Makers of vacuum coating plant need a cold surface inside the chamber to trap water vapour. They need a Gifford-McMahon cryocooler cold head: the expander of a closed helium loop, fed by a separate compressor. It bolts to a chamber port with its cold end inside, and carries a cryopanel. It must run in any attitude, in rooms at 10 to 40 °C. No oil may enter the helium. Wearing parts must be renewable without opening the chamber.

The port and panel follow the maker's existing pattern, so their sizes are fixed. The compressor also supplies 200 V three-phase power. Both hose connections must face the same way.

The maker builds vacuum and cryogenic equipment. It has general machining, sheet work, welding, furnace and assembly departments, and can call on foundries, moulders, forges, heat treaters and catalogue suppliers.

| Need | Target or limit |
|---|---|
| Volume | 400 a year |
| Net cooling at 77 K | at least 80 W |
| Service interval | at least 8,000 running hours |
| Helium | 21 bar supply, 7 bar return, 16.5 bar at rest |
| Containment | 26 bar, factor 1.5 on yield |
| Chamber | 10⁻⁸ mbar; bake at 70 °C, head stopped |
| Port | 120 mm opening; eight M5 in four pairs on 144 mm; seal between 123 and 137 mm diameter |
| Panel mount | 158 mm inside the port's seal face; 12 + 6 M3 on 107 mm |
| Room outside, from the seal face | 250 mm deep, 400 mm long, 200 mm wide |
| Mass | at most 20 kg |
| Hose couplings | size 8 self-sealing, 1-20 UNEF |
| Side push at the end of either coupling | 200 N |

# The design

**What the brief turns into**

The pressure swing is 21 − 7 = 14 bar. I allow two thirds of the ideal cooling for losses, so 80 W net calls for about 240 W ideal. At 72 rpm, 8,000 hours is 72 × 60 × 8,000 = 35 million cycles, all without oil. The pressure case is 26 bar everywhere. The handling case is 200 N on a coupling.

**Fitting the cooler through the port**

1. *Bore and stroke.* An 87 mm bore and 25 mm stroke sweep 149 cm³. Ideal cooling is 1.4 MPa × 149 cm³ × 1.2 Hz = 250 W. A 70 mm bore would give only 162 W.

2. *Regenerator inside the displacer.* A fixed regenerator beside the cylinder is easier to pack. But a 90 mm cylinder and a 74 mm pack side by side need 164 mm, and the port is 120 mm. So the 74 × 110 mm stack of bronze gauze rides in the displacer.

3. *Motor across the cylinder.* An in-line motor would make a slim head. Its housing is 157 mm long, and the cylinder already takes 80 mm outside the seal face. That leaves 13 mm of the 250 mm, less than the stroke alone. With the motor crosswise the depth is 219 mm.

**Holding pressure without leaking heat**

4. *Cylinder.* 304L, 1.5 mm wall. Hoop stress is 2.6 × 43.5 / 1.5 = 75 MPa against 170 MPa yield. A 1 mm wall would reach 113 MPa, exactly the factor of 1.5, with nothing left for honing. The price is heat conducted down the 77 mm of thin wall between flange and copper, about 15 W.

5. *End cap.* An 8 mm plate with a 12 mm skirt. The skirt moves the butt weld away from the corner that bends and gives the hone a run-out. Taken as simply supported, the plate sees 1.24 × 2.6 × 43.6² / 8² = 96 MPa.

6. *Cold station.* An OFHC copper sleeve is brazed round the cylinder. Gas leaves the displacer through radial holes and runs along a 0.6 mm gap under the copper. That gives about 120 cm² of exchange surface, where a flat copper end would offer 59 cm². The 115 mm rim passes the port and carries the panel.

**Moving the displacer dry**

7. *Scotch yoke.* A connecting rod of four throws would put its upper pin 50 mm above the crank pin; the yoke's shoulder is at 29 mm. With its eye, the rod would use nearly all of the 31 mm of depth still free. A gas-driven displacer needs no crank, but then bumpers must set the stroke. The crank sets both ends and leaves 1 mm free at each.

8. *Drive load.* Gas on the 12 mm rod gives 1.4 × 113 = 158 N. Rating the drive at 370 N leaves 212 N for friction, weight and flow loss, equal to 0.36 bar across the bore.

9. *Guiding.* At mid-stroke the crank pin pushes 12.5 mm off the rod's axis. Two PEEK bushes on the rod and a PEEK shoe each side of the yoke share this tilt, with about 370 × 12.5 / 62.5 = 74 N at a shoe. Lips on the shoes stop the yoke turning.

10. *Motor in the helium.* A motor outside would need a rotating shaft seal that holds helium for 35 million turns. Inside, the return gas cools it. A 72 rpm synchronous motor drives directly, because a gearbox would bring grease. Torque is 4.6 N m for the stroke, with estimates of 2.4 for the valve and 0.5 for the guides: 7.5 of the motor's 9 N m.

**Timing the gas**

11. *One rotary valve.* Solenoid valves would each have to open 35 million times and be kept in step with the crank. Here the crank pin's tip turns a PEEK rotor on a hardened 440C stator, so timing is fixed by shape. Supply is open from about 59 to 201 degrees and exhaust from about 233 to 27, with some 30 degrees shut between them. A spring and the supply pressure hold the faces together; a 35 × 62 × 9 mm ball bearing takes the thrust.

12. *Trapped gas.* The valve may stop shut while cold gas warms. One relief valve therefore opens to the cylinder's warm space and another to the motor housing.

**Warm end: mass, hoses and service**

13. *Aluminium case.* The crankcase holds about one litre of metal: 2.8 kg in 6061-T6, about 8 kg in steel. Steel would take the head past 22 kg.

14. *Supply tube.* It runs clear over the motor so that both couplings face forwards. A 200 N push acts 186 mm from the foot's boss: 37.2 N m on 114 mm³ is 326 MPa. Annealed 304L would yield; aged 17-4PH has about 1,000 MPa.

15. *Service joint.* Six M6 screws release the drive and displacer as one unit. The cylinder stays in the port and keeps the vacuum. But the couplings seal themselves and the valve may stop shut, so gas that warms in the cylinder can reach the relief valve's 26 bar and push the joint apart with 2.6 × 7,480 = 19,400 N, taken to the O-ring's outer edge at 97.6 mm. Both relief valves therefore have a knob that opens them by hand, and a bleed fitting must come in the box, though it isn't in the model yet: a female size 8 coupling half with a hand valve, which screws on the supply coupling. With the hoses off and the head warm, these empty the housing, the cylinder and the supply line before the six screws are loosened.

**How the pieces are made at 400 a year**

- Crankcase: turned, then five-axis milled from solid. Gas passages are straight drillings; one plug closes the slanted riser. Casting would risk porosity that leaks helium.
- Cylinder, flanges, cap and copper: turned, with locating shoulders, then TIG welded or vacuum brazed. The bore is honed and the seal faces are ground after joining.
- Motor flange, barrel and cover: turned, then milled or drilled where needed. O-rings enter over 20 degree lead-ins.
- Tie bolts: eight, cold headed, because M5 × 140 is longer than stock socket screws.
- Supply line: milled foot, sawn tube and turned nipple, brazed, then aged.
- Yoke, rod, crank pin and stator: 440C, machined, hardened and ground. The yoke's window has run-outs for the wheel.
- Displacer tube and plug: turned phenolic laminate.
- Seals, bushes, shoes and rotor: turned or milled from filled PTFE and PEEK.

**Bought**

Motor, gauze, bearings, couplings with dust caps, four-pin hermetic connector, two 26 bar relief valves with hand knobs, bleed fitting (still to be modelled), 16 O-rings, screws, pins, key, clip, earth washer, leads and plug.

**Order of assembly**

1. Weld and braze the cylinder unit; hone and leak test it. Braze and age the supply line.
2. Plug the riser. Press in the bushes and the stator's dowel; fit spring, stator, rotor with bearing, and guide plate.
3. Insert the yoke, rod seal and retainer. Pass the rod down through them and screw it into the yoke. Fit the shoes.
4. Build the motor, crank, barrel and cover as a unit. Set the rotor's slot level with the crank pin, enter the pin through the yoke, and bolt up.
5. Add the second relief valve, supply line and couplings.
6. Pack and close the displacer, pin it to the rod, and slip the warm wear ring over the pin.
7. Lower the cylinder over it, tighten crosswise, purge, charge and test.

**Check against the brief**

| Target | Verdict |
|---|---|
| 400 a year | Not shown: no piece needs a casting or moulding tool, but the machining, furnace and assembly hours must be worked out against the departments' capacity |
| 80 W at 77 K | To be tested; 250 W ideal, and the compressor must keep up the flow |
| 8,000 h, chamber closed | Not met in the room given: drawing the displacer out takes over 200 mm behind the head, where the room leaves 31 mm, and the model has no other way out for it. Before release the buyer must agree to clear 219 + 227 = 446 mm from the seal face for service, since taking the whole head out instead opens the chamber and still needs 219 + 158 = 377 mm; wear life to be tested |
| 21, 7 and 16.5 bar | Met for strength: all three lie below the 26 bar case; running to be tested |
| 26 bar, factor 1.5 | Met by calculation; lowest found is the end cap, 170 / 96 = 1.8 |
| 10⁻⁸ mbar | To be leak tested |
| 70 °C bake | Pressure met: the charge rises to about 20 bar, below relief, or, with the rotary valve stopped shut, the cylinder reaches at most the relief valve's 26 bar, the containment case; seals and epoxy to be tested |
| Port and panel mount | Met: 115 mm rim, panel face at 158 mm, eight M5 clearance holes in pairs on 144 mm, flat for the seal from 121.8 to 137.7 mm, 12 + 6 M3 on 107 mm |
| Room | Met: 219 × 337 × 172 mm with dust caps, within 250 × 400 × 200 mm |
| 20 kg | Met: 17 kg |
| Couplings | Met: size 8, 1-20 UNEF, both facing the same way |
| 200 N push | Met in the metal, 326 of about 1,000 MPa at the supply tube's root and 200 × 48 / 187 = 51 of 170 MPa at the return adapter's thread relief; brazed joint to be tested |
| Any attitude, 10 to 40 °C, no oil | To be tested; there is no oil sump or gearbox, and the ball bearings, the motor's among them, are ordered dry-lubricated, because common ones come with grease |
| 200 V three-phase | Voltage and phases met by the motor; the buyer must state the frequency, which fixes its speed |

Open weak spots: torque margin is 1.5 N m and rests on an assumed friction of 0.3; the valve's torque must be measured, and a stronger motor chosen if 9 N m falls short. Wrong phase order turns the valve backwards and spoils its timing, so the buyer must be asked for a phase-order relay in the compressor. The hoses should stay on until the head is warm, or a relief valve may vent the charge. If the rotary valve has stopped shut, the cylinder may vent even so, and the charge must then be made up to 16.5 bar. To prevent that, a fine bleed from cylinder to housing has to be worked out; failing it, the buyer must be asked about refilling.

design.py (build123d, millimetres) builds the pieces and their assembly, and ends with product, the parts list, where each made piece names the folder of its shop programs. Its other words: bodies: what moves as one, the first standing still; joins: how the copies of a body hold; joints: a tree, each at 0 in the pose drawn; after: joints that move first; loops: pins that close a linkage; order: each copy with the way it comes from, and how far; show: about six seconds of the product at work; stands: false if it is held, hung or bolted down; mounted: what a wall, door or bench holds; comes_out: pulls right out; along: threaded on before the wire is fixed; yearly: how many are made in a year; spec: the ratings, loads, sizes and flows of such a product; harnesses: wires and cables with their ends, holds and runs, cut to length. Part 1 of 2:

FILE: design.py
"""Single-stage Gifford-McMahon cold head with a Scotch yoke and a rotary valve."""
from math import cos, radians, sin, tan

from build123d import *


EDGE_BREAK = 0.4  # on cut edges that a hand meets

# Cylinder, and heights above the floor
BORE, CYLINDER_D, WARM_D = 87, 90, 102
DECK_Z, VACUUM_Z, COPPER_Z, CAP_Z, CYLINDER_TOP, COLD_Z = 139, 206, 290, 367, 374, 377
WARM_FLANGE_D, WARM_FLANGE_T, WARM_PCD = 138, 7, 122
VACUUM_D, VACUUM_T, VACUUM_PCD, VACUUM_SEAT_D = 156, 13, 144, 96
RECESS_D, RECESS_DEPTH, RECESS_STEP_D, RECESS_STEP = 115, 6, 121, 1
COPPER_D, RIM_D, RIM_T, RIM_PCD, RIM_MOUTH_D = 100, 115, 6, 107, 96
CAP_T, CAP_CROWN_D = 8, 84
WELD_PLAY, BRIM_D, BRIM_T = 0.1, 108, 3
SKIRT_L, SKIRT_BORE, SKIRT_ROOT, REGISTER_D, REGISTER_L = 12, 87.2, 1.2, 88.4, 0.6
STOP_D, STOP_DEPTH, STOP_LAND, STOP_RAMP = 92, 5, 1, 3.5  # the copper's seat
FILLER_D, FILLER_W, FILLER_ZS = 93.5, 2, (25, 55)  # grooves for brazing wire
CYLINDER_L, STOP_Z = CAP_Z - SKIRT_L - DECK_Z, COPPER_Z + STOP_DEPTH - DECK_Z

# Crankcase; the motor's axis runs along x
SQUARE, CORNER = 112, 6.5
AXIS_Z = HALF = SQUARE / 2
FRONT_X, BEVEL_X, KNEE_X, COLLAR_Z, PORT_X, PORT_Z = 35, -11.5, -42, 113, 58, 126
BEVEL, KEEL_H = 30, 10.5
BACK_X, SPIGOT_Z, SPIGOT_L, SPIGOT_PLAY = -60, 145, 7, 0.08
MOUTH_D, CAVITY_D, PASSAGE_D, PASSAGE_LEAD, PASSAGE_POINT, GAS_D = 100, 86, 9, 4, 118, 10
BUNG_D, BUNG_PITCH, BUNG_L, BUNG_DEPTH = 10, 1, 8, 18
SPOT_D, SPOT_DEPTH = 12, 8  # a spot face, square to the slanted riser, starts its drill
RELIEF_Y, RELIEF_Z, RELIEF_BORE, RELIEF_DEPTH, RELIEF_THREAD = 35, 100, 6, 25, 12
SUPPLY_TURN, SUPPLY_END = Vector(-24, 25, PORT_Z), Vector(-51.5, 3.5, 65.5)
RISER_WAY = (SUPPLY_TURN - SUPPLY_END).normalized()
RISER_TOP = SUPPLY_TURN + RISER_WAY * ((SPIGOT_Z - PORT_Z) / RISER_WAY.Z)
RISER_MOUTH = Location(Plane(RISER_TOP, z_dir=RISER_WAY).offset(PASSAGE_LEAD))
RELIEF_MOUTH = Pos(0, HALF, RELIEF_Z) * Rot(-90, 0, 0)
DECK_GROOVE, PORT_GROOVE = (91, 97.6, 1.9), (12, 17.4, 1.5)  # inside, outside, depth
GLAND_W, GLAND_DEPTH, GLAND_LAND, LEAD_IN, LEAD_L = 2.7, 1.5, 2, 0.6, 1.7  # for O-rings of 2 mm cord
SLEEVE_LEAD_IN, SLEEVE_LEAD_L = 0.5, 1.4  # 20 degrees, where a thin PTFE seal meets its O-ring

# Motor housing
FLANGE_T, COVER_X, COVER_T, BOSS_D, BOSS_H = 10, 165, 24, 92, 3
BARREL_D, BARREL_BORE = 102, 96
BARREL_X, FACE_X = FRONT_X + FLANGE_T, COVER_X + COVER_T + BOSS_H
CORNER_PITCH, KEY_HOLE_D, TIE_FAR, TIE_NEAR = 88, 11, 49.5, 31.5
TIE_D, TIE_L, TIE_THREAD = 5, 140, 19
HEAD_SEAT_D, HEAD_SEAT = 9.5, 5.5  # counterbore for M5
PAD_W, PAD_L, PAD_H, PAD_UP, PAD_PITCH, PAD_HOLE_X, PAD_THREAD = 10, 33, 2, 15, 22, 4.5, 5
WIRE_ROOM, EARTH_AT, EARTH_THREAD, LUG_T, WASHER_T = 13, (0, -12), 8, 0.8, 0.5
# Ports in the cover: place, thread, pitch; each has a seat for an O-ring of 1.5 mm cord
POWER_PORT, RELIEF_PORT, RETURN_PORT = ((0, 27), 12, 1), ((25, 0), 8, 1), ((0, -32), 16, 1.5)
PORTS, PORT_SEAT_W, PORT_SEAT = (POWER_PORT, RELIEF_PORT, RETURN_PORT), 2, 1.15
CONTACT_PCD, CONTACT_TAIL, CONNECTOR_STUD, RELIEF_STUD, MOTOR_THREAD, SHAFT_SUNK = 6, 17, 14, 10, 12, 20
MOTOR_D, MOTOR_L, PILOT_D, PILOT_L, MOTOR_PCD, SHAFT_D, SHAFT_SHOULDER_D = 86, 118, 38, 10, 52, 14, 17
MOTOR_SEAT, MOTOR_ROOM_D, VENT_D, VENT_PCD = 5, 89, 8, 73
MOTOR_X = FRONT_X + MOTOR_SEAT

# Helium lines
TUBE_D, TUBE_WALL, SOCKET, LINE_BORE = 12.7, 1.2, 8, 10
FOOT_D, FOOT_END_D, FOOT_PITCH, FOOT_T, FOOT_BOSS_D, FOOT_H = 22, 12, 33, 5, 17, 12
TUBE_X, NIPPLE_X, NIPPLE_AF, NIPPLE_L, NIPPLE_NOSE = PORT_X + FOOT_H - SOCKET, 209, 27, 17, 4
ADAPTER_AF, ADAPTER_HEX, ADAPTER_STUD, ADAPTER_NECK = 22, 7, 12, 6
UNF_D, UNF_PITCH, UNF_L = 19.05, 25.4 / 16, 12  # 3/4-16 UNF into the size 8 couplings
ADAPTER_L = ADAPTER_HEX + ADAPTER_NECK + UNF_L
UNDERCUT_W, UNDERCUT = 3, 1.1  # thread reliefs
SUPPLY_X, RETURN_X = NIPPLE_X + NIPPLE_L, FACE_X + ADAPTER_HEX + ADAPTER_NECK
MALE_SHOULDER, MALE_L, FEMALE_L, NUT_DEPTH, DUST_D, DUST_CAP_DEPTH = 18, 30, 35, 11, 29, 13
HOSE_THREAD, HOSE_PITCH = 25.4, 1.27  # 1-20 UNEF of size 8 self-sealing helium couplings

# Drive
THROW, END_GAP = 12.5, 1
ROLLER_D, ROLLER_W, PIN_D, PIN_SHANK_D, PIN_TIP_D, PIN_COLLAR_D = 22, 7, 8, 7, 6, 11
TIP_FIT, JOURNAL_FIT, SHANK_FIT = PIN_TIP_D - 0.04, PIN_D + 0.006, PIN_SHANK_D + 0.03
PIN_TIP_X, PIN_NOSE_D, PIN_NOSE, PIN_SHANK_L, PIN_ROOT, CLIP_D, CLIP_T = -17, 3, 2, 14, 0.8, 6, 0.7
CRANK_D, CRANK_X, CRANK_L, KEY_W, KEY_L, KEY_FLOOR = 40, 7, 20, 5, 16, 4
KEYWAY_W, KEYWAY_TOP, SET_D, SET_L = KEY_W + 0.03, 9.3, 5, 10
YOKE_W, YOKE_H, YOKE_T, YOKE_R, YOKE_BOSS_W, YOKE_TOP = 62, 36, 12, 10, 16, 29
WINDOW_L, WINDOW_H = 2 * THROW + ROLLER_D + 3, ROLLER_D + 0.05
WINDOW_LEAD, RUN_OUT_W, RUN_OUT_H = 1.5, 9, 24
ROD_D, ROD_THREAD, ROD_PITCH, ROD_STUD, ROD_NECK_D, ROD_NECK, DOWEL_D, DOWEL_L = 12, 8, 1, 10, 6.6, 2, 5, 16
YOKE_THREAD, YOKE_HOLE = ROD_STUD + 1.6, ROD_STUD + 3.5
ROD_FIT, ROD_EYE_D, DRIVE_PIN_L = ROD_D - 0.04, DOWEL_D + 0.05, 80
LOWER_BUSH_D, LOWER_BUSH_Z, UPPER_BUSH_D, UPPER_BUSH_Z, BUSH_L = 16, 100.5, 18, 122.5, 14
LOWER_BUSH_L, BUSH_PRESS, BUSH_PLAY = UPPER_BUSH_Z - LOWER_BUSH_Z - 0.2, 0.09, 0.07
RETAINER_D, RETAINER_T, RETAINER_PCD, ROD_SEAL_D, ROD_SEAL_L = 42, 4, 29, 14, 4.4
GUIDE_D, GUIDE_BORE, GUIDE_T, GUIDE_PCD = 84, 54, 3, 72
SHOE_L, SHOE_H, SHOE_LIP, SHOE_PCD, SHOE_PLAY, SHOE_X = 24, 16, 3, 74, 0.08, -YOKE_T / 2 - 0.5
FLOOR_X = SHOE_X - GUIDE_T
ROD_Z, RETAINER_Z = AXIS_Z + YOKE_TOP, SPIGOT_Z - RETAINER_T

# Rotary valve
BEARING_BORE, BEARING_D, BEARING_W, BEARING_RACE_D = 35, 62, 9, 44
ROTOR_D, ROTOR_FLANGE, ROTOR_L, ROTOR_FACE_D, ROTOR_FACE, ROTOR_ROOM_D = 42, 3.5, 13.5, 38, 0.5, 56
DRIVE_SLOT, DRIVE_SLOT_W, DRIVE_SLOT_LEAD = 9.5, PIN_TIP_D + 0.2, 1
PLATE_D, PLATE_T, PLATE_GAP, PLATE_ROOT = 48, 4.5, 0.5, 0.8
STATOR_D, STATOR_HEAD, NECK_D, GALLERY, STEM_D, STATOR_L = 32, 11, 13, 7, 25, 24
SLIDING_GLAND, STATOR_LAND = 1.7, 1.3
STATOR_GLANDS = (STATOR_D, STATOR_LAND - STATOR_HEAD), (STEM_D, STATOR_LAND - STATOR_L)
VALVE_X = FLOOR_X - BEARING_W - ROTOR_FLANGE
GALLERY_X, CHAMBER_X = VALVE_X - STATOR_HEAD - GALLERY, -53.5
VALVE_PORT, VALVE_R, GROOVE_DEPTH, ARC_DEPTH, ARC_ROOT, DUCT_D, DUCT_R = 8, 11, 7, 3.5, 0.5, 5.8, 10
STATOR_ARC, STATOR_AT, EXHAUST_ARC, EXHAUST_AT = 50, 40, 20, 90  # turning right-handed about x: supply open from 59 to 201 degrees, exhaust from 233 to 27
LOCK_D, LOCK_R, LOCK_L, LOCK_SUNK, LOCK_HOLE, LOCK_X = 4, 20, 10, 7, 2.7, VALVE_X - PLATE_T - PLATE_GAP
SPRING_D, SPRING_WIRE, SPRING_SEAT_D, SPRING_SEAT = 18, 1.8, 18.5, 4
SPRING_L = VALVE_X - STATOR_L + SPRING_SEAT - CHAMBER_X

# Displacer, measured from the warm end of its tube
DISPLACER_D, NOSE_D, PACK_D, PLUG_D, LID_T, WARM_LID_T = 86.6, 85.8, 74, 70, 4, 12
RING_BORE, SEAL_W, WEAR_W, WEAR_SLIT, RING_PLAY = 84, 5, 8, 3, 0.1
DISPLACER_Z = SPIGOT_Z + END_GAP + THROW + WARM_LID_T + SEAL_W
DISPLACER_L = CAP_Z - END_GAP - THROW - LID_T - DISPLACER_Z
WARM_CAP_L, PLENUM_D, PLENUM, INLET_D, INLET_PCD, CHANNEL_W, CHANNEL = 16, 68, 5, 10, 57, 12, 2
CAP_SEAT_D, CAP_SEAT, CAP_THREAD, CAP_PITCH, CAP_THREAD_END = 77, 5, 76, 1.5, 12.5
SCREEN_T, SCREEN_HOLE, PACK_L = 1.5, 5, 110
LEDGE = WARM_CAP_L + 2 * SCREEN_T + PACK_L
OUTLET_D, OUTLETS, OUTLET_Z, PLUG_L = 5, 12, LEDGE + 4, DISPLACER_L - LEDGE - 8
WARM_PIN_Z, COLD_PIN_Z, EXPANDER_Z = -SEAL_W - WARM_LID_T / 2, DISPLACER_L - 15, -(SEAL_W + GLAND_W) / 2
WARM_WEAR_Z, COLD_WEAR_Z = WARM_PIN_Z - WEAR_W / 2, LEDGE - 15
DOWEL_R, GLUED_HOLE = RING_BORE / 2 - 0.5 - DOWEL_L, DOWEL_D + 0.1
ROD_EYE = DISPLACER_Z + WARM_PIN_Z - ROD_Z
ROD_L = ROD_EYE + 7

PITCH = {3: 0.5, 4: 0.7, 5: 0.8, 6: 1}
SOCKET_HEAD = {4: (7, 3), 5: (8.5, 4), 6: (10, 5)}  # head and key of ISO 4762
CLEAR = {3: 3.4, 4: 4.5, 5: 5.5, 6: 6.6}
THREAD_DEPTH = {3: 8, 4: 7.5, 5: 12.5, 6: 17}  # in the crankcase
UP = Align.CENTER, Align.CENTER, Align.MIN


def circle_of(d, count, start=0):
    return [(d / 2 * cos(a), d / 2 * sin(a)) for a in (radians(start + 360 * i / count) for i in range(count))]


WARM_HOLES = circle_of(WARM_PCD, 6, 30)
VACUUM_HOLES = circle_of(VACUUM_PCD, 4, 30) + circle_of(VACUUM_PCD, 4, 60)
RIM_HOLES = circle_of(RIM_PCD, 12) + circle_of(RIM_PCD, 6, 37.5)
UPPER_CORNERS, LOWER_CORNERS = ([(s * CORNER_PITCH / 2, t * CORNER_PITCH / 2) for s in (-1, 1)] for t in (1, -1))
TIES = [(s * a, t * b) for s in (-1, 1) for t in (-1, 1) for a, b in ((TIE_FAR, TIE_NEAR), (TIE_NEAR, TIE_FAR))]
MOTOR_HOLES, VENTS = circle_of(MOTOR_PCD, 4, 45), circle_of(VENT_PCD, 4)
FOOT_HOLES, RETAINER_HOLES, GUIDE_HOLES = circle_of(FOOT_PITCH, 2), circle_of(RETAINER_PCD, 3), circle_of(GUIDE_PCD, 4, 45)
INLETS, CONTACTS, SHOE_HOLES = circle_of(INLET_PCD, 4, 210), circle_of(CONTACT_PCD, 4, 45), circle_of(SHOE_PCD, 2)
DUCTS = [circle_of(2 * DUCT_R, 1, STATOR_AT + s * STATOR_ARC / 2)[0] for s in (-1, 1)]
# Drillings: two for the supply, past the rod to the back of the valve, and one from under the displacer's inlets to the valve's gallery
PASSAGES = [(PASSAGE_D, Vector(PORT_X, 0, PORT_Z), SUPPLY_TURN), (PASSAGE_D, RISER_TOP, SUPPLY_END),
            (GAS_D, Vector(*INLETS[0], SPIGOT_Z), Vector(GALLERY_X + 2.3, -2.5, AXIS_Z + 15.3))]
SCREEN_HOLES = [(0, 0), *circle_of(20, 6), *circle_of(40, 12), *circle_of(60, 18)]
VALVE_BORES = [(MOUTH_D, FRONT_X - SPIGOT_L - 0.5), (CAVITY_D, FLOOR_X), (BEARING_D, FLOOR_X - BEARING_W),
               (ROTOR_ROOM_D, LOCK_X), (STATOR_D, GALLERY_X), (STEM_D, CHAMBER_X)]
SEAL_MOUTHS = [(MOUTH_D, FRONT_X), (STATOR_D, LOCK_X), (STEM_D, GALLERY_X)]
KNEE_Y = HALF - (BEVEL_X - KNEE_X) * tan(radians(BEVEL))
BACK_Y = KNEE_Y - (KNEE_X - BACK_X) / tan(radians(BEVEL))
FLANK = [(FRONT_X, HALF), (BEVEL_X, HALF), (KNEE_X, KNEE_Y), (BACK_X, BACK_Y)]


def along_x(x, y=0, up=0):
    """A place beside the motor's axis, its z pointing along that axis."""
    return Location(Plane((x, y, AXIS_Z + up), x_dir=(0, 1, 0), z_dir=(1, 0, 0)))


def disc(d, z0, z1, mode=Mode.ADD):
    with Locations((0, 0, z0)):
        Cylinder(d / 2, z1 - z0, align=UP, mode=mode)


def bore(d, z0, z1):
    disc(d, z0, z1, Mode.SUBTRACT)


def taper(d0, d1, z0, z1, mode=Mode.SUBTRACT):
    with Locations((0, 0, z0)):
        Cone(d0 / 2, d1 / 2, z1 - z0, align=UP, mode=mode)


def lead_in(d, z, way=-1):
    """A cone of 20 degrees, over which an O-ring enters the bore that starts at z."""
    with Locations(Plane((0, 0, z), z_dir=(0, 0, way))):
        taper(d + 2 * LEAD_IN, d, 0, LEAD_L)


def groove(inside, outside, z0, width):
    band = Solid.make_cylinder(outside / 2, width) - Solid.make_cylinder(inside / 2, width)
    add(Pos(0, 0, z0) * band, mode=Mode.SUBTRACT)


def gland(d, z0, depth=GLAND_DEPTH):
    groove(d - 2 * depth, d, z0, GLAND_W)


def hexagon(flats, z0, z1, mode=Mode.ADD):
    corners = [(x, y, z0) for x, y in circle_of(flats / cos(radians(30)), 6)]
    add(Solid.extrude(Face(Wire.make_polygon(corners)), (0, 0, z1 - z0)), mode=mode)


def drilled(d, depth, point=140):
    """A blind hole down from z = 0, with the drill's point."""
    bore(d, -depth, 0)
    taper(0, d, -depth - d / 2 / tan(radians(point / 2)), -depth)


def tapped(d, depth):
    drilled(d - PITCH[d], depth + 3 * PITCH[d])
    bore(d, -depth, 0)


def deburred(d, z):
    """Breaks the edge of a hole that goes down from z."""
    taper(d, d + 2 * EDGE_BREAK, z - EDGE_BREAK, z)


def countersunk(d, thick):
    bore(CLEAR[d], 0, thick)
    taper(d, 2.24 * d, thick - 0.62 * d, thick)


def rims(part, *places):
    """The circular edges about z that lie at the given (diameter, height)."""
    return [e for e in part.edges().filter_by(GeomType.CIRCLE) for d, z in places
            if abs(e.radius - d / 2) < 1e-4 and (e.arc_center - Vector(0, 0, z)).length < 1e-4]


def ring(inside, outside, length):
    with BuildPart() as p:
        disc(outside, 0, length)
        bore(inside, 0, length)
    return p.part


# Cylinder unit

def make_cylinder():
    shoulder, land = VACUUM_Z - DECK_Z, STOP_Z - STOP_LAND
    with BuildPart() as p:
        disc(CYLINDER_D, 0, CYLINDER_L)
        disc(BRIM_D, 0, BRIM_T)  # bears the pressure against the warm flange, and takes the O-ring
        disc(WARM_D, BRIM_T, shoulder)
        disc(VACUUM_SEAT_D - WELD_PLAY, shoulder, shoulder + VACUUM_T - RECESS_DEPTH)
        disc(STOP_D, land, STOP_Z)  # the copper rests here in the furnace
        taper(CYLINDER_D, STOP_D, land - STOP_RAMP, land, Mode.ADD)
        disc(REGISTER_D, CYLINDER_L, CYLINDER_L + REGISTER_L)  # centres the end cap, and melts into its weld
        bore(BORE, 0, CYLINDER_L + REGISTER_L)
        taper(BORE + 1.4, BORE, 0, 2)  # lead-in for the displacer's seal
    return p.part


def make_warm_flange():
    with BuildPart() as p:
        disc(WARM_FLANGE_D, 0, WARM_FLANGE_T)
        chamfer(rims(p, (WARM_FLANGE_D, 0), (WARM_FLANGE_D, WARM_FLANGE_T)), 0.5)
        bore(WARM_D + WELD_PLAY, 0, WARM_FLANGE_T)
        bore(BRIM_D + WELD_PLAY, 0, BRIM_T)
        with Locations(WARM_HOLES):
            Hole(CLEAR[6] / 2)
    return p.part


def make_vacuum_flange():
    """The maker's own pattern; the chamber's O-ring seals on the flat between recess and holes."""
    with BuildPart() as p:
        disc(VACUUM_D, 0, VACUUM_T)
        bore(VACUUM_SEAT_D, 0, VACUUM_T)
        bore(RECESS_D, VACUUM_T - RECESS_DEPTH, VACUUM_T)
        bore(RECESS_STEP_D, VACUUM_T - RECESS_STEP, VACUUM_T)
        chamfer(rims(p, (VACUUM_D, 0), (VACUUM_D, VACUUM_T), (RECESS_STEP_D, VACUUM_T), (RECESS_D, VACUUM_T - RECESS_STEP)), EDGE_BREAK)
        with Locations(VACUUM_HOLES):
            Hole(CLEAR[5] / 2)
        chamfer(p.edges(Select.LAST).filter_by(GeomType.CIRCLE), EDGE_BREAK)
    return p.part


def make_end_cap():
    """A cup: its skirt keeps the butt weld away from the corner that bends, and lets the hone run out."""
    edge = CYLINDER_TOP - CAP_Z
    with BuildPart() as p:
        disc(CYLINDER_D, -SKIRT_L, edge)
        taper(CAP_CROWN_D, CAP_CROWN_D - 2, edge, CAP_T, Mode.ADD)
        bore(SKIRT_BORE, -SKIRT_L, 0)
        bore(REGISTER_D + WELD_PLAY, -SKIRT_L, REGISTER_L - SKIRT_L)
        fillet(rims(p, (SKIRT_BORE, 0)), SKIRT_ROOT)
    return p.part


def make_cold_station():
    length, seat = COLD_Z - COPPER_Z, CYLINDER_D + WELD_PLAY
    with BuildPart() as p:
        disc(COPPER_D, 0, length)
        disc(RIM_D, length - RIM_T, length)
        bore(seat, 0, length)
        bore(STOP_D + 0.5, 0, STOP_DEPTH)
        for z in FILLER_ZS:
            groove(CYLINDER_D, FILLER_D, z, FILLER_W)
        taper(seat, RIM_MOUTH_D, CYLINDER_TOP - COPPER_Z, length)
        chamfer(rims(p, (STOP_D + 0.5, 0), (COPPER_D, 0), (RIM_D, length - RIM_T), (RIM_D, length)), EDGE_BREAK)
        with Locations(RIM_HOLES):
            Hole(3 / 2)  # M3, through so that they vent
            deburred(3, length)
    return p.part


# Crankcase and motor housing

def make_crankcase():
    with BuildPart() as p:
        with BuildSketch():
            Polygon(*FLANK, *[(x, -y) for x, y in reversed(FLANK)], align=None)
        extrude(amount=COLLAR_Z)
        with BuildSketch(Plane.YZ):
            Polygon((HALF, 0), (HALF, KEEL_H), (HALF - KEEL_H * tan(radians(BEVEL)), 0), align=None)
            mirror(about=Plane.YZ)
        extrude(amount=HALF, both=True, mode=Mode.SUBTRACT)
        with BuildSketch(Plane.XY.offset(COLLAR_Z)):  # collar, with a flat for the supply tube
            Circle(WARM_FLANGE_D / 2)
            split(bisect_by=Plane.YZ.offset(PORT_X), keep=Keep.BOTTOM)
        extrude(amount=DECK_Z - COLLAR_Z)
        levels = [e for face in p.faces().filter_by(Plane.XY) for e in face.outer_wire().edges()]
        front = p.edges().filter_by_position(Axis.X, FRONT_X - 1, FRONT_X + 1).filter_by(Axis.Y, reverse=True)
        chamfer([*levels, *front], EDGE_BREAK)
        disc(BORE - SPIGOT_PLAY, DECK_Z, SPIGOT_Z)
        chamfer(rims(p, (BORE - SPIGOT_PLAY, SPIGOT_Z)), 0.5)
        groove(*DECK_GROOVE[:2], DECK_Z - DECK_GROOVE[2], DECK_GROOVE[2])
        with Locations((0, 0, DECK_Z)), Locations(WARM_HOLES):
            tapped(6, THREAD_DEPTH[6])
        # Rod guide
        for d, z in (ROD_D + 1, ROD_Z), (LOWER_BUSH_D, LOWER_BUSH_Z), (UPPER_BUSH_D, UPPER_BUSH_Z), (RETAINER_D + 0.5, RETAINER_Z):
            bore(d, z, SPIGOT_Z)
        lead_in(UPPER_BUSH_D, RETAINER_Z)
        with Locations((0, 0, RETAINER_Z)), Locations(RETAINER_HOLES):
            tapped(4, THREAD_DEPTH[4])
        # Crank chamber and valve seats
        with Locations(along_x(0)):
            for d, x in VALVE_BORES:
                bore(d, x, FRONT_X)
            for d, x in SEAL_MOUTHS:
                lead_in(d, x)
        for d, places in (3, GUIDE_HOLES), (4, SHOE_HOLES):
            with Locations(along_x(FLOOR_X)), Locations(places):
                tapped(d, THREAD_DEPTH[d])
        with Locations(along_x(LOCK_X, 0, -LOCK_R)):
            bore(LOCK_D, -LOCK_SUNK, 0)
        with Locations(along_x(FRONT_X)), Locations(UPPER_CORNERS + LOWER_CORNERS):
            tapped(6, THREAD_DEPTH[6])
        # Supply port and gas drillings
        with Locations(along_x(PORT_X, 0, PORT_Z - AXIS_Z)):
            groove(*PORT_GROOVE[:2], -PORT_GROOVE[2], PORT_GROOVE[2])
            with Locations(FOOT_HOLES):
                tapped(5, THREAD_DEPTH[5])
        for d, start, end in PASSAGES:
            with Locations(Plane(start, z_dir=start - end).offset(PASSAGE_LEAD)):
                drilled(d, (start - end).length + PASSAGE_LEAD, PASSAGE_POINT)
        with Locations(RISER_MOUTH):
            bore(SPOT_D, -SPOT_DEPTH, 0)
            bore(BUNG_D, -BUNG_DEPTH, 0)
        # The cylinder's own relief valve is open to it wherever the rotary valve stops
        with Locations(RELIEF_MOUTH):
            drilled(RELIEF_PORT[1] - RELIEF_PORT[2], RELIEF_DEPTH, PASSAGE_POINT)
            bore(RELIEF_PORT[1], -RELIEF_THREAD, 0)
            bore(RELIEF_PORT[1] + 2 * PORT_SEAT_W, -PORT_SEAT, 0)
        with Locations((0, RELIEF_Y, SPIGOT_Z)):
            drilled(RELIEF_BORE, SPIGOT_Z - RELIEF_Z)
    return p.part


def square_outline():
    with BuildSketch() as s:
        Rectangle(SQUARE, SQUARE)
        chamfer(s.vertices(), CORNER)
    return s.sketch


def make_motor_flange():
    back = FLANGE_T + SPIGOT_L
    with BuildPart() as p:
        extrude(square_outline(), FLANGE_T)
        chamfer(p.edges().filter_by(Plane.XY), EDGE_BREAK)
        disc(MOUTH_D - SPIGOT_PLAY, -SPIGOT_L, 0)
        disc(BARREL_BORE - SPIGOT_PLAY, FLANGE_T, back)
        chamfer(rims(p, (MOUTH_D - SPIGOT_PLAY, -SPIGOT_L), (BARREL_BORE - SPIGOT_PLAY, back)), 0.5)
        gland(MOUTH_D, GLAND_LAND - SPIGOT_L)
        gland(BARREL_BORE, back - GLAND_LAND - GLAND_W)
        bore(MOTOR_ROOM_D, MOTOR_SEAT, back)
        Hole(PILOT_D / 2)
        with Locations(VENTS):
            Hole(VENT_D / 2)
        for places, z in (TIES, 0), (MOTOR_HOLES, -SPIGOT_L):
            with Locations(places):
                Hole(CLEAR[5] / 2)
                bore(HEAD_SEAT_D, z, z + HEAD_SEAT)
        with Locations(UPPER_CORNERS):
            Hole(CLEAR[6] / 2)
        with Locations(LOWER_CORNERS):  # the lower screws lie flush
            countersunk(6, FLANGE_T)
    return p.part


def make_motor_barrel():
    length = COVER_X - BARREL_X
    with BuildPart() as p:
        disc(BARREL_D, 0, length)
        bore(BARREL_BORE, 0, length)
        lead_in(BARREL_BORE, 0, 1)
        lead_in(BARREL_BORE, length)
    return p.part


def make_end_cover():
    top = COVER_T + BOSS_H
    with BuildPart() as p:
        extrude(square_outline(), COVER_T)
        with Locations((-HALF - PAD_H / 2, PAD_UP)):  # two-hole pad
            Box(PAD_H, PAD_L, PAD_W, align=UP)
        levels = p.edges().group_by(Axis.Z)
        chamfer([*levels[0], *levels[-1], *p.edges().group_by(Axis.X)[0]], EDGE_BREAK)
        disc(BOSS_D, COVER_T, top)
        disc(BARREL_BORE - SPIGOT_PLAY, -SPIGOT_L, 0)
        chamfer(rims(p, (BOSS_D, top), (BARREL_BORE - SPIGOT_PLAY, -SPIGOT_L)), 0.5)
        gland(BARREL_BORE, GLAND_LAND - SPIGOT_L)
        bore(MOTOR_ROOM_D, -SPIGOT_L, WIRE_ROOM)
        with Locations(UPPER_CORNERS + LOWER_CORNERS):  # a long key reaches the housing's screws through these
            Hole(KEY_HOLE_D / 2)
        chamfer(p.edges(Select.LAST).filter_by(GeomType.CIRCLE), EDGE_BREAK)
        with Locations(TIES):
            Hole(TIE_D / 2)
        chamfer(p.edges(Select.LAST).filter_by(GeomType.CIRCLE), EDGE_BREAK)
        for place, d, _ in PORTS:
            with Locations(place):
                Hole(d / 2)
                bore(d + 2 * PORT_SEAT_W, top - PORT_SEAT, top)
        with Locations(Pos(*EARTH_AT, WIRE_ROOM) * Rot(180, 0, 0)):  # earth screw
            tapped(4, EARTH_THREAD)
        with Locations(Pos(-HALF - PAD_H, PAD_UP, PAD_HOLE_X) * Rot(0, -90, 0)), GridLocations(0, PAD_PITCH, 1, 2):
            tapped(4, PAD_THREAD)
            deburred(4, 0)
    return p.part


def make_tie_bolt():
    """Longer than M5 socket screws are sold."""
    return cap_screw(TIE_D, TIE_L)


# Helium lines

def foot_outline():
    with BuildSketch() as s:
        SlotCenterToCenter(FOOT_PITCH, FOOT_END_D)
        Circle(FOOT_D / 2)
        fillet([v for v in s.vertices() if abs(v.X) < FOOT_D / 2], 7)
    return s.sketch


def make_tube_foot():
    with BuildPart() as p:
        extrude(foot_outline(), FOOT_T)
        disc(FOOT_BOSS_D, FOOT_T, FOOT_H)
        Hole(LINE_BORE / 2)
        bore(TUBE_D + WELD_PLAY, FOOT_H - SOCKET, FOOT_H)
        with Locations(FOOT_HOLES):
            Hole(CLEAR[5] / 2)
    return p.part


def make_supply_tube():
    return ring(TUBE_D - 2 * TUBE_WALL, TUBE_D, NIPPLE_X + SOCKET - TUBE_X)


def make_supply_nipple():
    with BuildPart() as p:
        taper(TUBE_D + 5, NIPPLE_AF + 5, 0, NIPPLE_NOSE, Mode.ADD)
        disc(NIPPLE_AF + 5, NIPPLE_NOSE, NIPPLE_L)
        hexagon(NIPPLE_AF, 0, NIPPLE_L, Mode.INTERSECT)
        disc(UNF_D, NIPPLE_L, NIPPLE_L + UNF_L)
        chamfer(rims(p, (UNF_D, NIPPLE_L + UNF_L)), 1)
        groove(UNF_D - 2 * UNDERCUT, UNF_D, NIPPLE_L, UNDERCUT_W)
        Hole(LINE_BORE / 2)
        bore(TUBE_D + WELD_PLAY, 0, SOCKET)
    return p.part


def make_return_adapter():
    stud = RETURN_PORT[1]
    with BuildPart() as p:
        hexagon(ADAPTER_AF, 0, ADAPTER_HEX)
        disc(stud, -ADAPTER_STUD, 0)
        disc(UNF_D, ADAPTER_HEX, ADAPTER_L)
        chamfer(rims(p, (UNF_D, ADAPTER_L), (stud, -ADAPTER_STUD)), 1)
        for d, z in (stud, -UNDERCUT_W), (UNF_D, ADAPTER_HEX):
            groove(d - 2 * UNDERCUT, d, z, UNDERCUT_W)
        Hole(LINE_BORE / 2)
    return p.part


# Drive

def make_crank():
    with BuildPart() as p:
        disc(CRANK_D, 0, CRANK_L)
        chamfer(rims(p, (CRANK_D, 0), (CRANK_D, CRANK_L)), 0.5)
        Hole(SHAFT_D / 2)
        with Locations((KEYWAY_TOP / 2, 0)):  # keyway to DIN 6885
            Box(KEYWAY_TOP, KEYWAY_W, CRANK_L, align=UP, mode=Mode.SUBTRACT)
        with Locations((-THROW, 0)):
            Hole(PIN_SHANK_D / 2)
            taper(PIN_SHANK_D + 2 * PIN_ROOT, PIN_SHANK_D, 0, PIN_ROOT)
        with Locations(Pos(0, 0, CRANK_L / 2) * Rot(0, 90, 0)):  # M5 set screw over the key
            bore(SET_D, 0, CRANK_D / 2)
    return p.part


def make_crank_pin():
    end = CRANK_X + PIN_SHANK_L
    with BuildPart() as p:
        taper(PIN_NOSE_D, TIP_FIT, PIN_TIP_X, PIN_TIP_X + PIN_NOSE, Mode.ADD)  # finds the rotor's slot from 10 degrees off
        disc(TIP_FIT, PIN_TIP_X + PIN_NOSE, -CRANK_X)
        disc(JOURNAL_FIT, -CRANK_X, ROLLER_W / 2)
        disc(PIN_COLLAR_D, ROLLER_W / 2, CRANK_X)
        disc(SHANK_FIT, CRANK_X, end)
        chamfer(rims(p, (JOURNAL_FIT, -CRANK_X), (SHANK_FIT, end)), 0.5)
        fillet(rims(p, (SHANK_FIT, CRANK_X)), PIN_ROOT)
        groove(CLIP_D, PIN_COLLAR_D, -ROLLER_W / 2 - CLIP_T - 0.05, CLIP_T + 0.05)
    return p.part


def yoke_outline(width=YOKE_W):
    with BuildSketch() as s:
        RectangleRounded(width, YOKE_H, YOKE_R)
        Rectangle(YOKE_BOSS_W, YOKE_TOP, align=(Align.CENTER, Align.MIN))
        fillet([v for v in s.vertices().group_by(Axis.Y)[-2] if abs(v.X) < YOKE_BOSS_W], 5.5)
    return s.sketch


def yoke_window(height=WINDOW_H):
    """Two flat tracks, with a run-out for the grinding wheel at each end."""
    with BuildSketch() as s:
        Rectangle(WINDOW_L - RUN_OUT_W, height)
        with GridLocations(WINDOW_L - RUN_OUT_W, 0, 2, 1):
            SlotOverall(RUN_OUT_H, RUN_OUT_W, rotation=90)
    return s.sketch


def make_yoke():
    with BuildPart() as p:
        extrude(yoke_outline(), YOKE_T / 2, both=True)
        extrude(yoke_window(), YOKE_T, both=True, mode=Mode.SUBTRACT)
        chamfer(p.faces().sort_by(Axis.Z)[-1].inner_wires()[0].edges(), WINDOW_LEAD)  # leads the roller in
        with Locations(Pos(0, YOKE_TOP) * Rot(-90, 0, 0)):  # blind, above the track
            drilled(ROD_THREAD - ROD_PITCH, YOKE_HOLE)
            bore(ROD_THREAD, -YOKE_THREAD, 0)
    return p.part


def make_rod():
    """Screwed against its shoulder into the yoke, with thread locker."""
    with BuildPart() as p:
        taper(ROD_FIT - 0.8, ROD_FIT, 0, LEAD_L, Mode.ADD)  # this end passes the seal
        disc(ROD_FIT, LEAD_L, ROD_L)
        disc(ROD_THREAD, -ROD_STUD, 0)
        chamfer(rims(p, (ROD_FIT, ROD_L), (ROD_THREAD, -ROD_STUD)), 1)
        groove(ROD_NECK_D, ROD_THREAD, -ROD_NECK, ROD_NECK)
        with Locations(Pos(0, 0, ROD_EYE) * Rot(0, 90, 0)):
            Hole(ROD_EYE_D / 2)
    return p.part


def bush(seat, length):
    """The bore closes by the interference when it is pressed in."""
    with BuildPart() as p:
        disc(seat + BUSH_PRESS, 0, length)
        chamfer(rims(p, (seat + BUSH_PRESS, 0)), 0.5)
        Hole((ROD_FIT + BUSH_PLAY + BUSH_PRESS) / 2)
    return p.part


def make_lower_bush():
    """Shut in between its shoulder and the upper bush."""
    return bush(LOWER_BUSH_D, LOWER_BUSH_L)


def make_upper_bush():
    return bush(UPPER_BUSH_D, BUSH_L)


def make_rod_seal():
    """A thin sleeve that its O-ring presses on the rod."""
    land = ROD_SEAL_L - SLEEVE_LEAD_L
    with BuildPart() as p:
        disc(ROD_SEAL_D, 0, land)
        taper(ROD_SEAL_D, ROD_SEAL_D - 2 * SLEEVE_LEAD_IN, land, ROD_SEAL_L, Mode.ADD)  # the O-ring goes on here; the gas pushes it to the other end
        Hole(ROD_FIT / 2)
    return p.part


def make_seal_retainer():
    with BuildPart() as p:
        disc(RETAINER_D, 0, RETAINER_T)
        Hole((ROD_D + 0.5) / 2)
        with Locations(RETAINER_HOLES):
            countersunk(4, RETAINER_T)
    return p.part


def make_guide_plate():
    """Holds the valve's bearing in against its thrust, and carries the shoes."""
    with BuildPart() as p:
        disc(GUIDE_D, 0, GUIDE_T)
        Hole(GUIDE_BORE / 2)
        with Locations(GUIDE_HOLES):
            countersunk(3, GUIDE_T)
        with Locations(SHOE_HOLES):
            Hole(CLEAR[4] / 2)
    return p.part


def shoe_outline():
    with BuildSketch() as s:
        Circle(CAVITY_D / 2)
        with Locations((YOKE_W / 2 - SHOE_LIP, 0)):
            Rectangle(CAVITY_D, SHOE_L, align=(Align.MIN, Align.CENTER), mode=Mode.INTERSECT)
    return s.sketch


def make_guide_shoe():
    """One at each side of the yoke passes the crank's tilt to the chamber's wall; their lips keep the yoke from turning."""
    with BuildPart() as p:
        extrude(shoe_outline(), SHOE_H)
        Box(YOKE_W + 2 * SHOE_PLAY, YOKE_H, YOKE_T / 2 + SHOE_PLAY - SHOE_X, align=UP, mode=Mode.SUBTRACT)
        with Locations(SHOE_HOLES[0]):
            Hole(CLEAR[4] / 2)
    return p.part


# Rotary valve

def valve_arc(middle, span):
    with BuildSketch() as s:
        SlotArc(Edge.make_circle(VALVE_R, start_angle=middle - span / 2, end_angle=middle + span / 2), VALVE_PORT)
    return s.sketch


def rotor_slots():
    """The supply groove, the exhaust opening, and the slot for the crank pin's tip."""
    with BuildSketch() as supply, PolarLocations(VALVE_R / 2, 1, EXHAUST_AT + 180):
        SlotCenterToCenter(VALVE_R, VALVE_PORT)
    with BuildSketch(Plane.XY.offset(ROTOR_L)) as drive, Locations((THROW + 4.5, 0)):
        SlotCenterToCenter(10, DRIVE_SLOT_W)
    return supply.sketch, valve_arc(EXHAUST_AT, EXHAUST_ARC), drive.sketch


def make_valve_rotor():
    with BuildPart() as p:
        disc(ROTOR_FACE_D, 0, ROTOR_FACE)
        disc(ROTOR_D, ROTOR_FACE, ROTOR_FLANGE)
        disc(BEARING_BORE + 0.04, ROTOR_FLANGE, ROTOR_L)
        chamfer(rims(p, (BEARING_BORE + 0.04, ROTOR_L)), 0.5)
        supply, exhaust, drive = rotor_slots()
        for slot, depth in (supply, GROOVE_DEPTH), (exhaust, ROTOR_L), (drive, -DRIVE_SLOT):
            extrude(slot, depth, dir=(0, 0, 1), mode=Mode.SUBTRACT)
        extrude(Pos(0, 0, -DRIVE_SLOT_LEAD) * drive, DRIVE_SLOT_LEAD, taper=-45, mode=Mode.SUBTRACT)
    return p.part


def make_valve_stator():
    """Spring and supply press on its stem, the cylinder's gas on its head: 270 to 580 N are left on the face."""
    with BuildPart() as p:
        disc(PLATE_D, -PLATE_T, 0)
        disc(STATOR_D - SPIGOT_PLAY, -STATOR_HEAD, -PLATE_T)
        disc(STEM_D - SPIGOT_PLAY, -STATOR_L, -STATOR_HEAD)
        chamfer(rims(p, (STEM_D - SPIGOT_PLAY, -STATOR_L), (PLATE_D, 0)), 0.5)
        fillet(rims(p, (STATOR_D - SPIGOT_PLAY, -PLATE_T)), PLATE_ROOT)
        groove(NECK_D, STEM_D, -STATOR_HEAD - GALLERY, GALLERY)
        for d, z in STATOR_GLANDS:
            gland(d, z, SLIDING_GLAND)
        Hole(VALVE_PORT / 2)
        bore(SPRING_SEAT_D, -STATOR_L, SPRING_SEAT - STATOR_L)
        with BuildPart(mode=Mode.SUBTRACT) as arc:
            extrude(valve_arc(STATOR_AT, STATOR_ARC), ARC_DEPTH, dir=(0, 0, -1))
            fillet(arc.edges().group_by(Axis.Z)[0], ARC_ROOT)
        with Locations(DUCTS):
            bore(DUCT_D, -STATOR_HEAD, 0)
        with Locations(Pos(0, -LOCK_R, -PLATE_T) * Rot(180, 0, 0)):
            drilled(LOCK_D + 0.2, LOCK_HOLE)
    return p.part


def make_valve_spring():
    return ring(SPRING_D - 2 * SPRING_WIRE, SPRING_D, SPRING_L)


# Displacer

def dowel_places(z):
    """Two radial pins face each other; each place is a pin's inner end."""
    return [Pos(0, 0, z) * Rot(a, 0, 0) * Pos(0, 0, DOWEL_R) for a in (90, -90)]


def dowel_holes(z):
    with Locations(dowel_places(z)), Locations((0, 0, 20)):
        drilled(GLUED_HOLE, 21)


def make_displacer_tube():
    with BuildPart() as p:
        disc(DISPLACER_D, 0, LEDGE)
        disc(NOSE_D, LEDGE, DISPLACER_L)  # the gap round the nose exchanges heat with the copper
        bore(PACK_D, 0, LEDGE)
        bore(PLUG_D, LEDGE, DISPLACER_L)
        bore(CAP_THREAD, 0, CAP_THREAD_END)
        bore(CAP_THREAD + 0.5, CAP_THREAD_END, CAP_THREAD_END + UNDERCUT_W)
        bore(CAP_SEAT_D, 0, CAP_SEAT)
        lead_in(CAP_SEAT_D, 0, 1)
        groove(RING_BORE, BORE, COLD_WEAR_Z, WEAR_W + RING_PLAY)
        with Locations((0, 0, OUTLET_Z)), PolarLocations(0, OUTLETS), Locations(Rot(0, 90, 0)):
            bore(OUTLET_D, PLUG_D / 2 - 1, BORE / 2)
        dowel_holes(COLD_PIN_Z)
    return p.part


def make_warm_cap():
    """Screwed into the tube with a pin spanner in its inlets. The drive pin slips in on the warm side of the seal, under the wear ring."""
    with BuildPart() as p:
        disc(NOSE_D, -SEAL_W - WARM_LID_T, -SEAL_W)
        disc(RING_BORE - 0.3, -SEAL_W, 0)
        disc(CAP_SEAT_D - SPIGOT_PLAY, 0, GLAND_LAND)
        disc(CAP_THREAD, GLAND_LAND, CAP_THREAD_END)
        disc(PACK_D - 0.3, CAP_THREAD_END, WARM_CAP_L)
        chamfer(rims(p, (NOSE_D, -SEAL_W - WARM_LID_T), (CAP_THREAD, CAP_THREAD_END), (PACK_D - 0.3, WARM_CAP_L)), 0.8)
        groove(RING_BORE, BORE, WARM_WEAR_Z, WEAR_W + RING_PLAY)
        gland(RING_BORE, EXPANDER_Z)
        gland(CAP_SEAT_D, GLAND_LAND)
        bore(PLENUM_D, WARM_CAP_L - PLENUM, WARM_CAP_L)
        Hole((ROD_D + 0.2) / 2)
        groove(INLET_PCD - CHANNEL_W, INLET_PCD + CHANNEL_W, -SEAL_W - WARM_LID_T, CHANNEL)  # keeps the gas drilling open at the warm dead centre
        with Locations(INLETS):
            Hole(INLET_D / 2)
        with Locations(Pos(0, 0, WARM_PIN_Z) * Rot(0, 90, 0)):
            Hole(ROD_EYE_D / 2)
    return p.part


def make_cold_plug():
    with BuildPart() as p:
        disc(PLUG_D - SPIGOT_PLAY, -PLUG_L, 0)
        disc(NOSE_D, 0, LID_T)
        chamfer(rims(p, (NOSE_D, LID_T), (PLUG_D - SPIGOT_PLAY, -PLUG_L)), 1)
        dowel_holes(COLD_PIN_Z - DISPLACER_L)
    return p.part


def perforated(d, thick):
    with BuildPart() as p:
        disc(d, 0, thick)
        with Locations(SCREEN_HOLES):
            Hole(SCREEN_HOLE / 2)
    return p.part


def make_screen_plate():
    return perforated(PACK_D - 0.3, SCREEN_T)


def make_seal_ring():
    with BuildPart() as p:
        disc(BORE, 0, SEAL_W - RING_PLAY)
        Hole(RING_BORE / 2)
        taper(RING_BORE + 2 * SLEEVE_LEAD_IN, RING_BORE, 0, SLEEVE_LEAD_L)  # this mouth goes first over the expander
    return p.part


def make_wear_ring():
    with BuildPart() as p:
        add(ring(RING_BORE, BORE - RING_PLAY, WEAR_W))
        with Locations((BORE / 2, 0)):
            Box(WEAR_W, WEAR_SLIT, WEAR_W, align=UP, mode=Mode.SUBTRACT)
    return p.part


# Bought parts

def make_gauze_pack():
    """Punched a little over the bore, so that no gas passes round it."""
    return perforated(PACK_D + 0.1, PACK_L)


def make_motor():
    with BuildPart() as p:
        disc(PILOT_D - 0.04, -PILOT_L, 0)
        disc(62, 0, 5)
        disc(MOTOR_D, 5, MOTOR_L)
        bore(SHAFT_SHOULDER_D + 0.05, -PILOT_L, SHAFT_SUNK)
        with Locations(MOTOR_HOLES):
            bore(5, 0, MOTOR_THREAD)
    return p.part


def make_key():
    with BuildPart() as p:
        with BuildSketch(Plane.ZY.offset(KEY_FLOOR)):
            SlotOverall(KEY_L, KEY_W)
        extrude(amount=KEY_W)
    return p.part


def make_motor_shaft():
    with BuildPart() as p:
        disc(SHAFT_D - 0.01, CRANK_X + 0.5 - MOTOR_X, SHAFT_SUNK)
        disc(SHAFT_SHOULDER_D, CRANK_X + CRANK_L - MOTOR_X, SHAFT_SUNK)  # the crank's stop
        with Locations((0, 0, CRANK_X + CRANK_L / 2 - MOTOR_X)):
            add(make_key(), mode=Mode.SUBTRACT)
    return p.part


def make_connector():
    shell, length = 19, 16
    with BuildPart() as p:
        disc(shell, 0, length)
        disc(POWER_PORT[1], -CONNECTOR_STUD, 0)
        chamfer(rims(p, (shell, length)), 0.4)
        groove(shell - 1.5, shell, 2.5, 1)  # between the collar and the plug's seat
        bore(shell - 2.5, 4, length)
        with Locations(CONTACTS):
            disc(1.2, -CONTACT_TAIL, length - 3)
    return p.part


def make_relief_valve():
    body, flats, neck, bonnet, length = 12, 14, 9, 18, 31
    knob, top = length + 2, length + 7
    with BuildPart() as p:
        disc(RELIEF_PORT[1], -RELIEF_STUD, 0)
        disc(flats, 0, 2)
        disc(body - 2, 0, neck)
        hexagon(flats, neck, bonnet)
        disc(body, bonnet, length)
        chamfer(rims(p, (body, length)), 0.8)
        bore(4, -RELIEF_STUD, neck)  # inlet and outlet; the poppet lies between them
        bore(8, bonnet, length)
        with Locations(Pos(0, 0, (bonnet + length) / 2) * Rot(0, 0, 130) * Rot(0, 90, 0)):  # side vents
            Hole(1)
        disc(4, bonnet, knob)  # stem and knob lift the poppet by hand
        disc(body, knob, top)
        chamfer(rims(p, (body, knob), (body, top)), 0.5)
    return p.part


def coupling_port(length):
    bore(UNF_D, 0, UNF_L)
    groove(11.4, 16.8, UNF_L, GLAND_DEPTH)
    bore(LINE_BORE, 0, length)


def make_supply_coupling():
    with BuildPart() as p:
        hexagon(30, 0, 5)
        disc(NIPPLE_AF, 5, MALE_SHOULDER)
        disc(HOSE_THREAD, MALE_SHOULDER, MALE_L)
        chamfer(rims(p, (NIPPLE_AF, MALE_SHOULDER), (HOSE_THREAD, MALE_L)), 0.5)
        coupling_port(MALE_L)
    return p.part


def make_dust_cap():
    with BuildPart() as p:
        disc(DUST_D, 0, DUST_CAP_DEPTH + 2)
        chamfer(p.edges().filter_by(GeomType.CIRCLE), 0.7)
        bore(HOSE_THREAD, 0, DUST_CAP_DEPTH)
    return p.part


def make_return_coupling():
    cone, nut = 7, 23
    with BuildPart() as p:
        disc(37.5, nut, FEMALE_L)
        chamfer(p.edges().filter_by(GeomType.CIRCLE), 2)
        hexagon(32, nut, FEMALE_L, Mode.INTERSECT)
        taper(22, 30, cone, nut, Mode.ADD)
        hexagon(24, 0, cone)
        coupling_port(FEMALE_L)
        bore(HOSE_THREAD, FEMALE_L - NUT_DEPTH, FEMALE_L)
    return p.part


def make_dust_plug():
    neck = 1.5
    with BuildPart() as p:
        disc(DUST_D, neck, 7)
        chamfer(p.edges().filter_by(GeomType.CIRCLE), 0.7)
        disc(HOSE_THREAD, -NUT_DEPTH, neck)
    return p.part


def cap_screw(d, length):
    head, key = SOCKET_HEAD[d]
    with BuildPart() as p:
        disc(d, -length, 0)
        disc(head, 0, d)
        chamfer(rims(p, (head, d), (d, -length)), 0.5)
        hexagon(key, 0.45 * d, d, Mode.SUBTRACT)
    return p.part


def flat_screw(d, length):
    with BuildPart() as p:
        disc(d, -length, 0)
        taper(d, 2.24 * d, -0.62 * d, 0, Mode.ADD)
        hexagon({3: 2, 4: 2.5, 6: 4}[d], -0.44 * d, 0, Mode.SUBTRACT)
    return p.part


def set_screw(d, length):
    with BuildPart() as p:
        disc(d, -length, 0)
        chamfer(rims(p, (d, -length)), 0.6)
        hexagon(d / 2, -3, 0, Mode.SUBTRACT)
    return p.part


def dowel(d, length):
    with BuildPart() as p:
        disc(d, 0, length)
        chamfer(rims(p, (d, 0), (d, length)), d / 10)
    return p.part


def make_clip():
    with BuildPart() as p:
        disc(12, 0, CLIP_T)
        Hole(CLIP_D / 2)
        with Locations((CLIP_D, 0)):
            Box(2 * CLIP_D, 5.2, 2 * CLIP_T, mode=Mode.SUBTRACT)
    return p.part


def o_ring(inside, cord):
    return Torus((inside + cord) / 2, cord / 2)

if __name__ == "__main__":
    tube_up, ring_in = PORT_Z - AXIS_Z, SPIGOT_L - GLAND_LAND - GLAND_W / 2
    pack_z, key_x = DISPLACER_Z + WARM_CAP_L + SCREEN_T, CRANK_X + CRANK_L / 2
    point_up = Rot(0, 0, 30)
    assembly = Compound(children=[
        Location() * make_crankcase(),  # Crankcase-1
        Pos(0, 0, DECK_Z) * make_cylinder(),  # Cylinder-1
        Pos(0, 0, DECK_Z) * make_warm_flange(),  # Warm flange-1
        Pos(0, 0, VACUUM_Z) * make_vacuum_flange(),  # Vacuum flange-1
        Pos(0, 0, CAP_Z) * make_end_cap(),  # End cap-1
        Pos(0, 0, COPPER_Z) * make_cold_station(),  # Cold station-1
        Pos(0, 0, DECK_Z - DECK_GROOVE[2] / 2) * o_ring(92, 2.5),  # Cylinder O-ring-1
        *[Pos(x, y, DECK_Z + WARM_FLANGE_T) * cap_screw(6, 20) for x, y in WARM_HOLES],  # Cylinder screw
        along_x(FRONT_X) * make_motor_flange(),  # Motor flange-1
        along_x(BARREL_X) * make_motor_barrel(),  # Motor barrel-1
        along_x(COVER_X) * make_end_cover(),  # End cover-1
        along_x(FRONT_X - ring_in) * o_ring(97, 2),  # Crankcase O-ring-1
        *[along_x(x) * o_ring(93, 2) for x in (BARREL_X + ring_in, COVER_X - ring_in)],  # Barrel O-ring
        *[along_x(FRONT_X + HEAD_SEAT, *at) * Rot(180, 0, 0) * make_tie_bolt() for at in TIES],  # Tie bolt
        *[along_x(BARREL_X, *at) * cap_screw(6, 25) for at in UPPER_CORNERS],  # Upper housing screw
        *[along_x(BARREL_X, *at) * flat_screw(6, 25) for at in LOWER_CORNERS],  # Lower housing screw
        along_x(MOTOR_X) * make_motor(),  # Motor-1
        along_x(MOTOR_X) * make_motor_shaft(),  # Motor shaft-1
        *[along_x(FRONT_X - SPIGOT_L + HEAD_SEAT, *at) * Rot(180, 0, 0) * cap_screw(5, 16) for at in MOTOR_HOLES],  # Motor screw
        along_x(FACE_X, *POWER_PORT[0]) * make_connector(),  # Connector-1
        along_x(FACE_X - PORT_SEAT / 2, *POWER_PORT[0]) * o_ring(12, 1.5),  # Connector O-ring-1
        along_x(COVER_X + WIRE_ROOM - WASHER_T, *EARTH_AT) * ring(4.3, 8, WASHER_T),  # Earth lock washer-1
        along_x(COVER_X + WIRE_ROOM - WASHER_T - LUG_T, *EARTH_AT) * Rot(180, 0, 0) * cap_screw(4, 8),  # Earth screw-1
        along_x(FACE_X, *RELIEF_PORT[0]) * point_up * make_relief_valve(),  # Relief valve-1
        along_x(FACE_X - PORT_SEAT / 2, *RELIEF_PORT[0]) * o_ring(8, 1.5),  # Relief O-ring-1
        RELIEF_MOUTH * make_relief_valve(),  # Relief valve-2
        RELIEF_MOUTH * Pos(0, 0, -PORT_SEAT / 2) * o_ring(8, 1.5),  # Relief O-ring-2
        along_x(FACE_X, *RETURN_PORT[0]) * point_up * make_return_adapter(),  # Return adapter-1
        along_x(FACE_X - PORT_SEAT / 2, *RETURN_PORT[0]) * o_ring(16, 1.5),  # Adapter O-ring-1
        along_x(RETURN_X, *RETURN_PORT[0]) * point_up * make_return_coupling(),  # Return coupling-1
        along_x(RETURN_X + UNF_L + GLAND_DEPTH / 2, *RETURN_PORT[0]) * o_ring(12, 2),  # Coupling O-ring-1
        along_x(RETURN_X + FEMALE_L, *RETURN_PORT[0]) * make_dust_plug(),  # Dust plug-1
        along_x(PORT_X, 0, tube_up) * make_tube_foot(),  # Tube foot-1
        along_x(PORT_X - PORT_GROOVE[2] / 2, 0, tube_up) * o_ring(13, 2),  # Foot O-ring-1
        *[along_x(PORT_X + FOOT_T, y, tube_up) * cap_screw(5, 16) for y, _ in FOOT_HOLES],  # Foot screw
        along_x(TUBE_X, 0, tube_up) * make_supply_tube(),  # Supply tube-1
        along_x(NIPPLE_X, 0, tube_up) * point_up * make_supply_nipple(),  # Supply nipple-1
        along_x(SUPPLY_X, 0, tube_up) * point_up * make_supply_coupling(),  # Supply coupling-1
        along_x(SUPPLY_X + UNF_L + GLAND_DEPTH / 2, 0, tube_up) * o_ring(12, 2),  # Coupling O-ring-2
        along_x(SUPPLY_X + MALE_SHOULDER, 0, tube_up) * make_dust_cap(),  # Dust cap-1
        RISER_MOUTH * Pos(0, 0, -SPOT_DEPTH) * set_screw(BUNG_D, BUNG_L),  # Passage plug-1
        along_x(CRANK_X) * Rot(0, 0, 180) * make_crank(),  # Crank-1
        along_x(key_x) * make_key(),  # Key-1
        along_x(key_x, -KEY_FLOOR - KEY_W - SET_L) * Rot(0, -90, 0) * set_screw(SET_D, SET_L),  # Set screw-1
        along_x(0, THROW) * make_crank_pin(),  # Crank pin-1
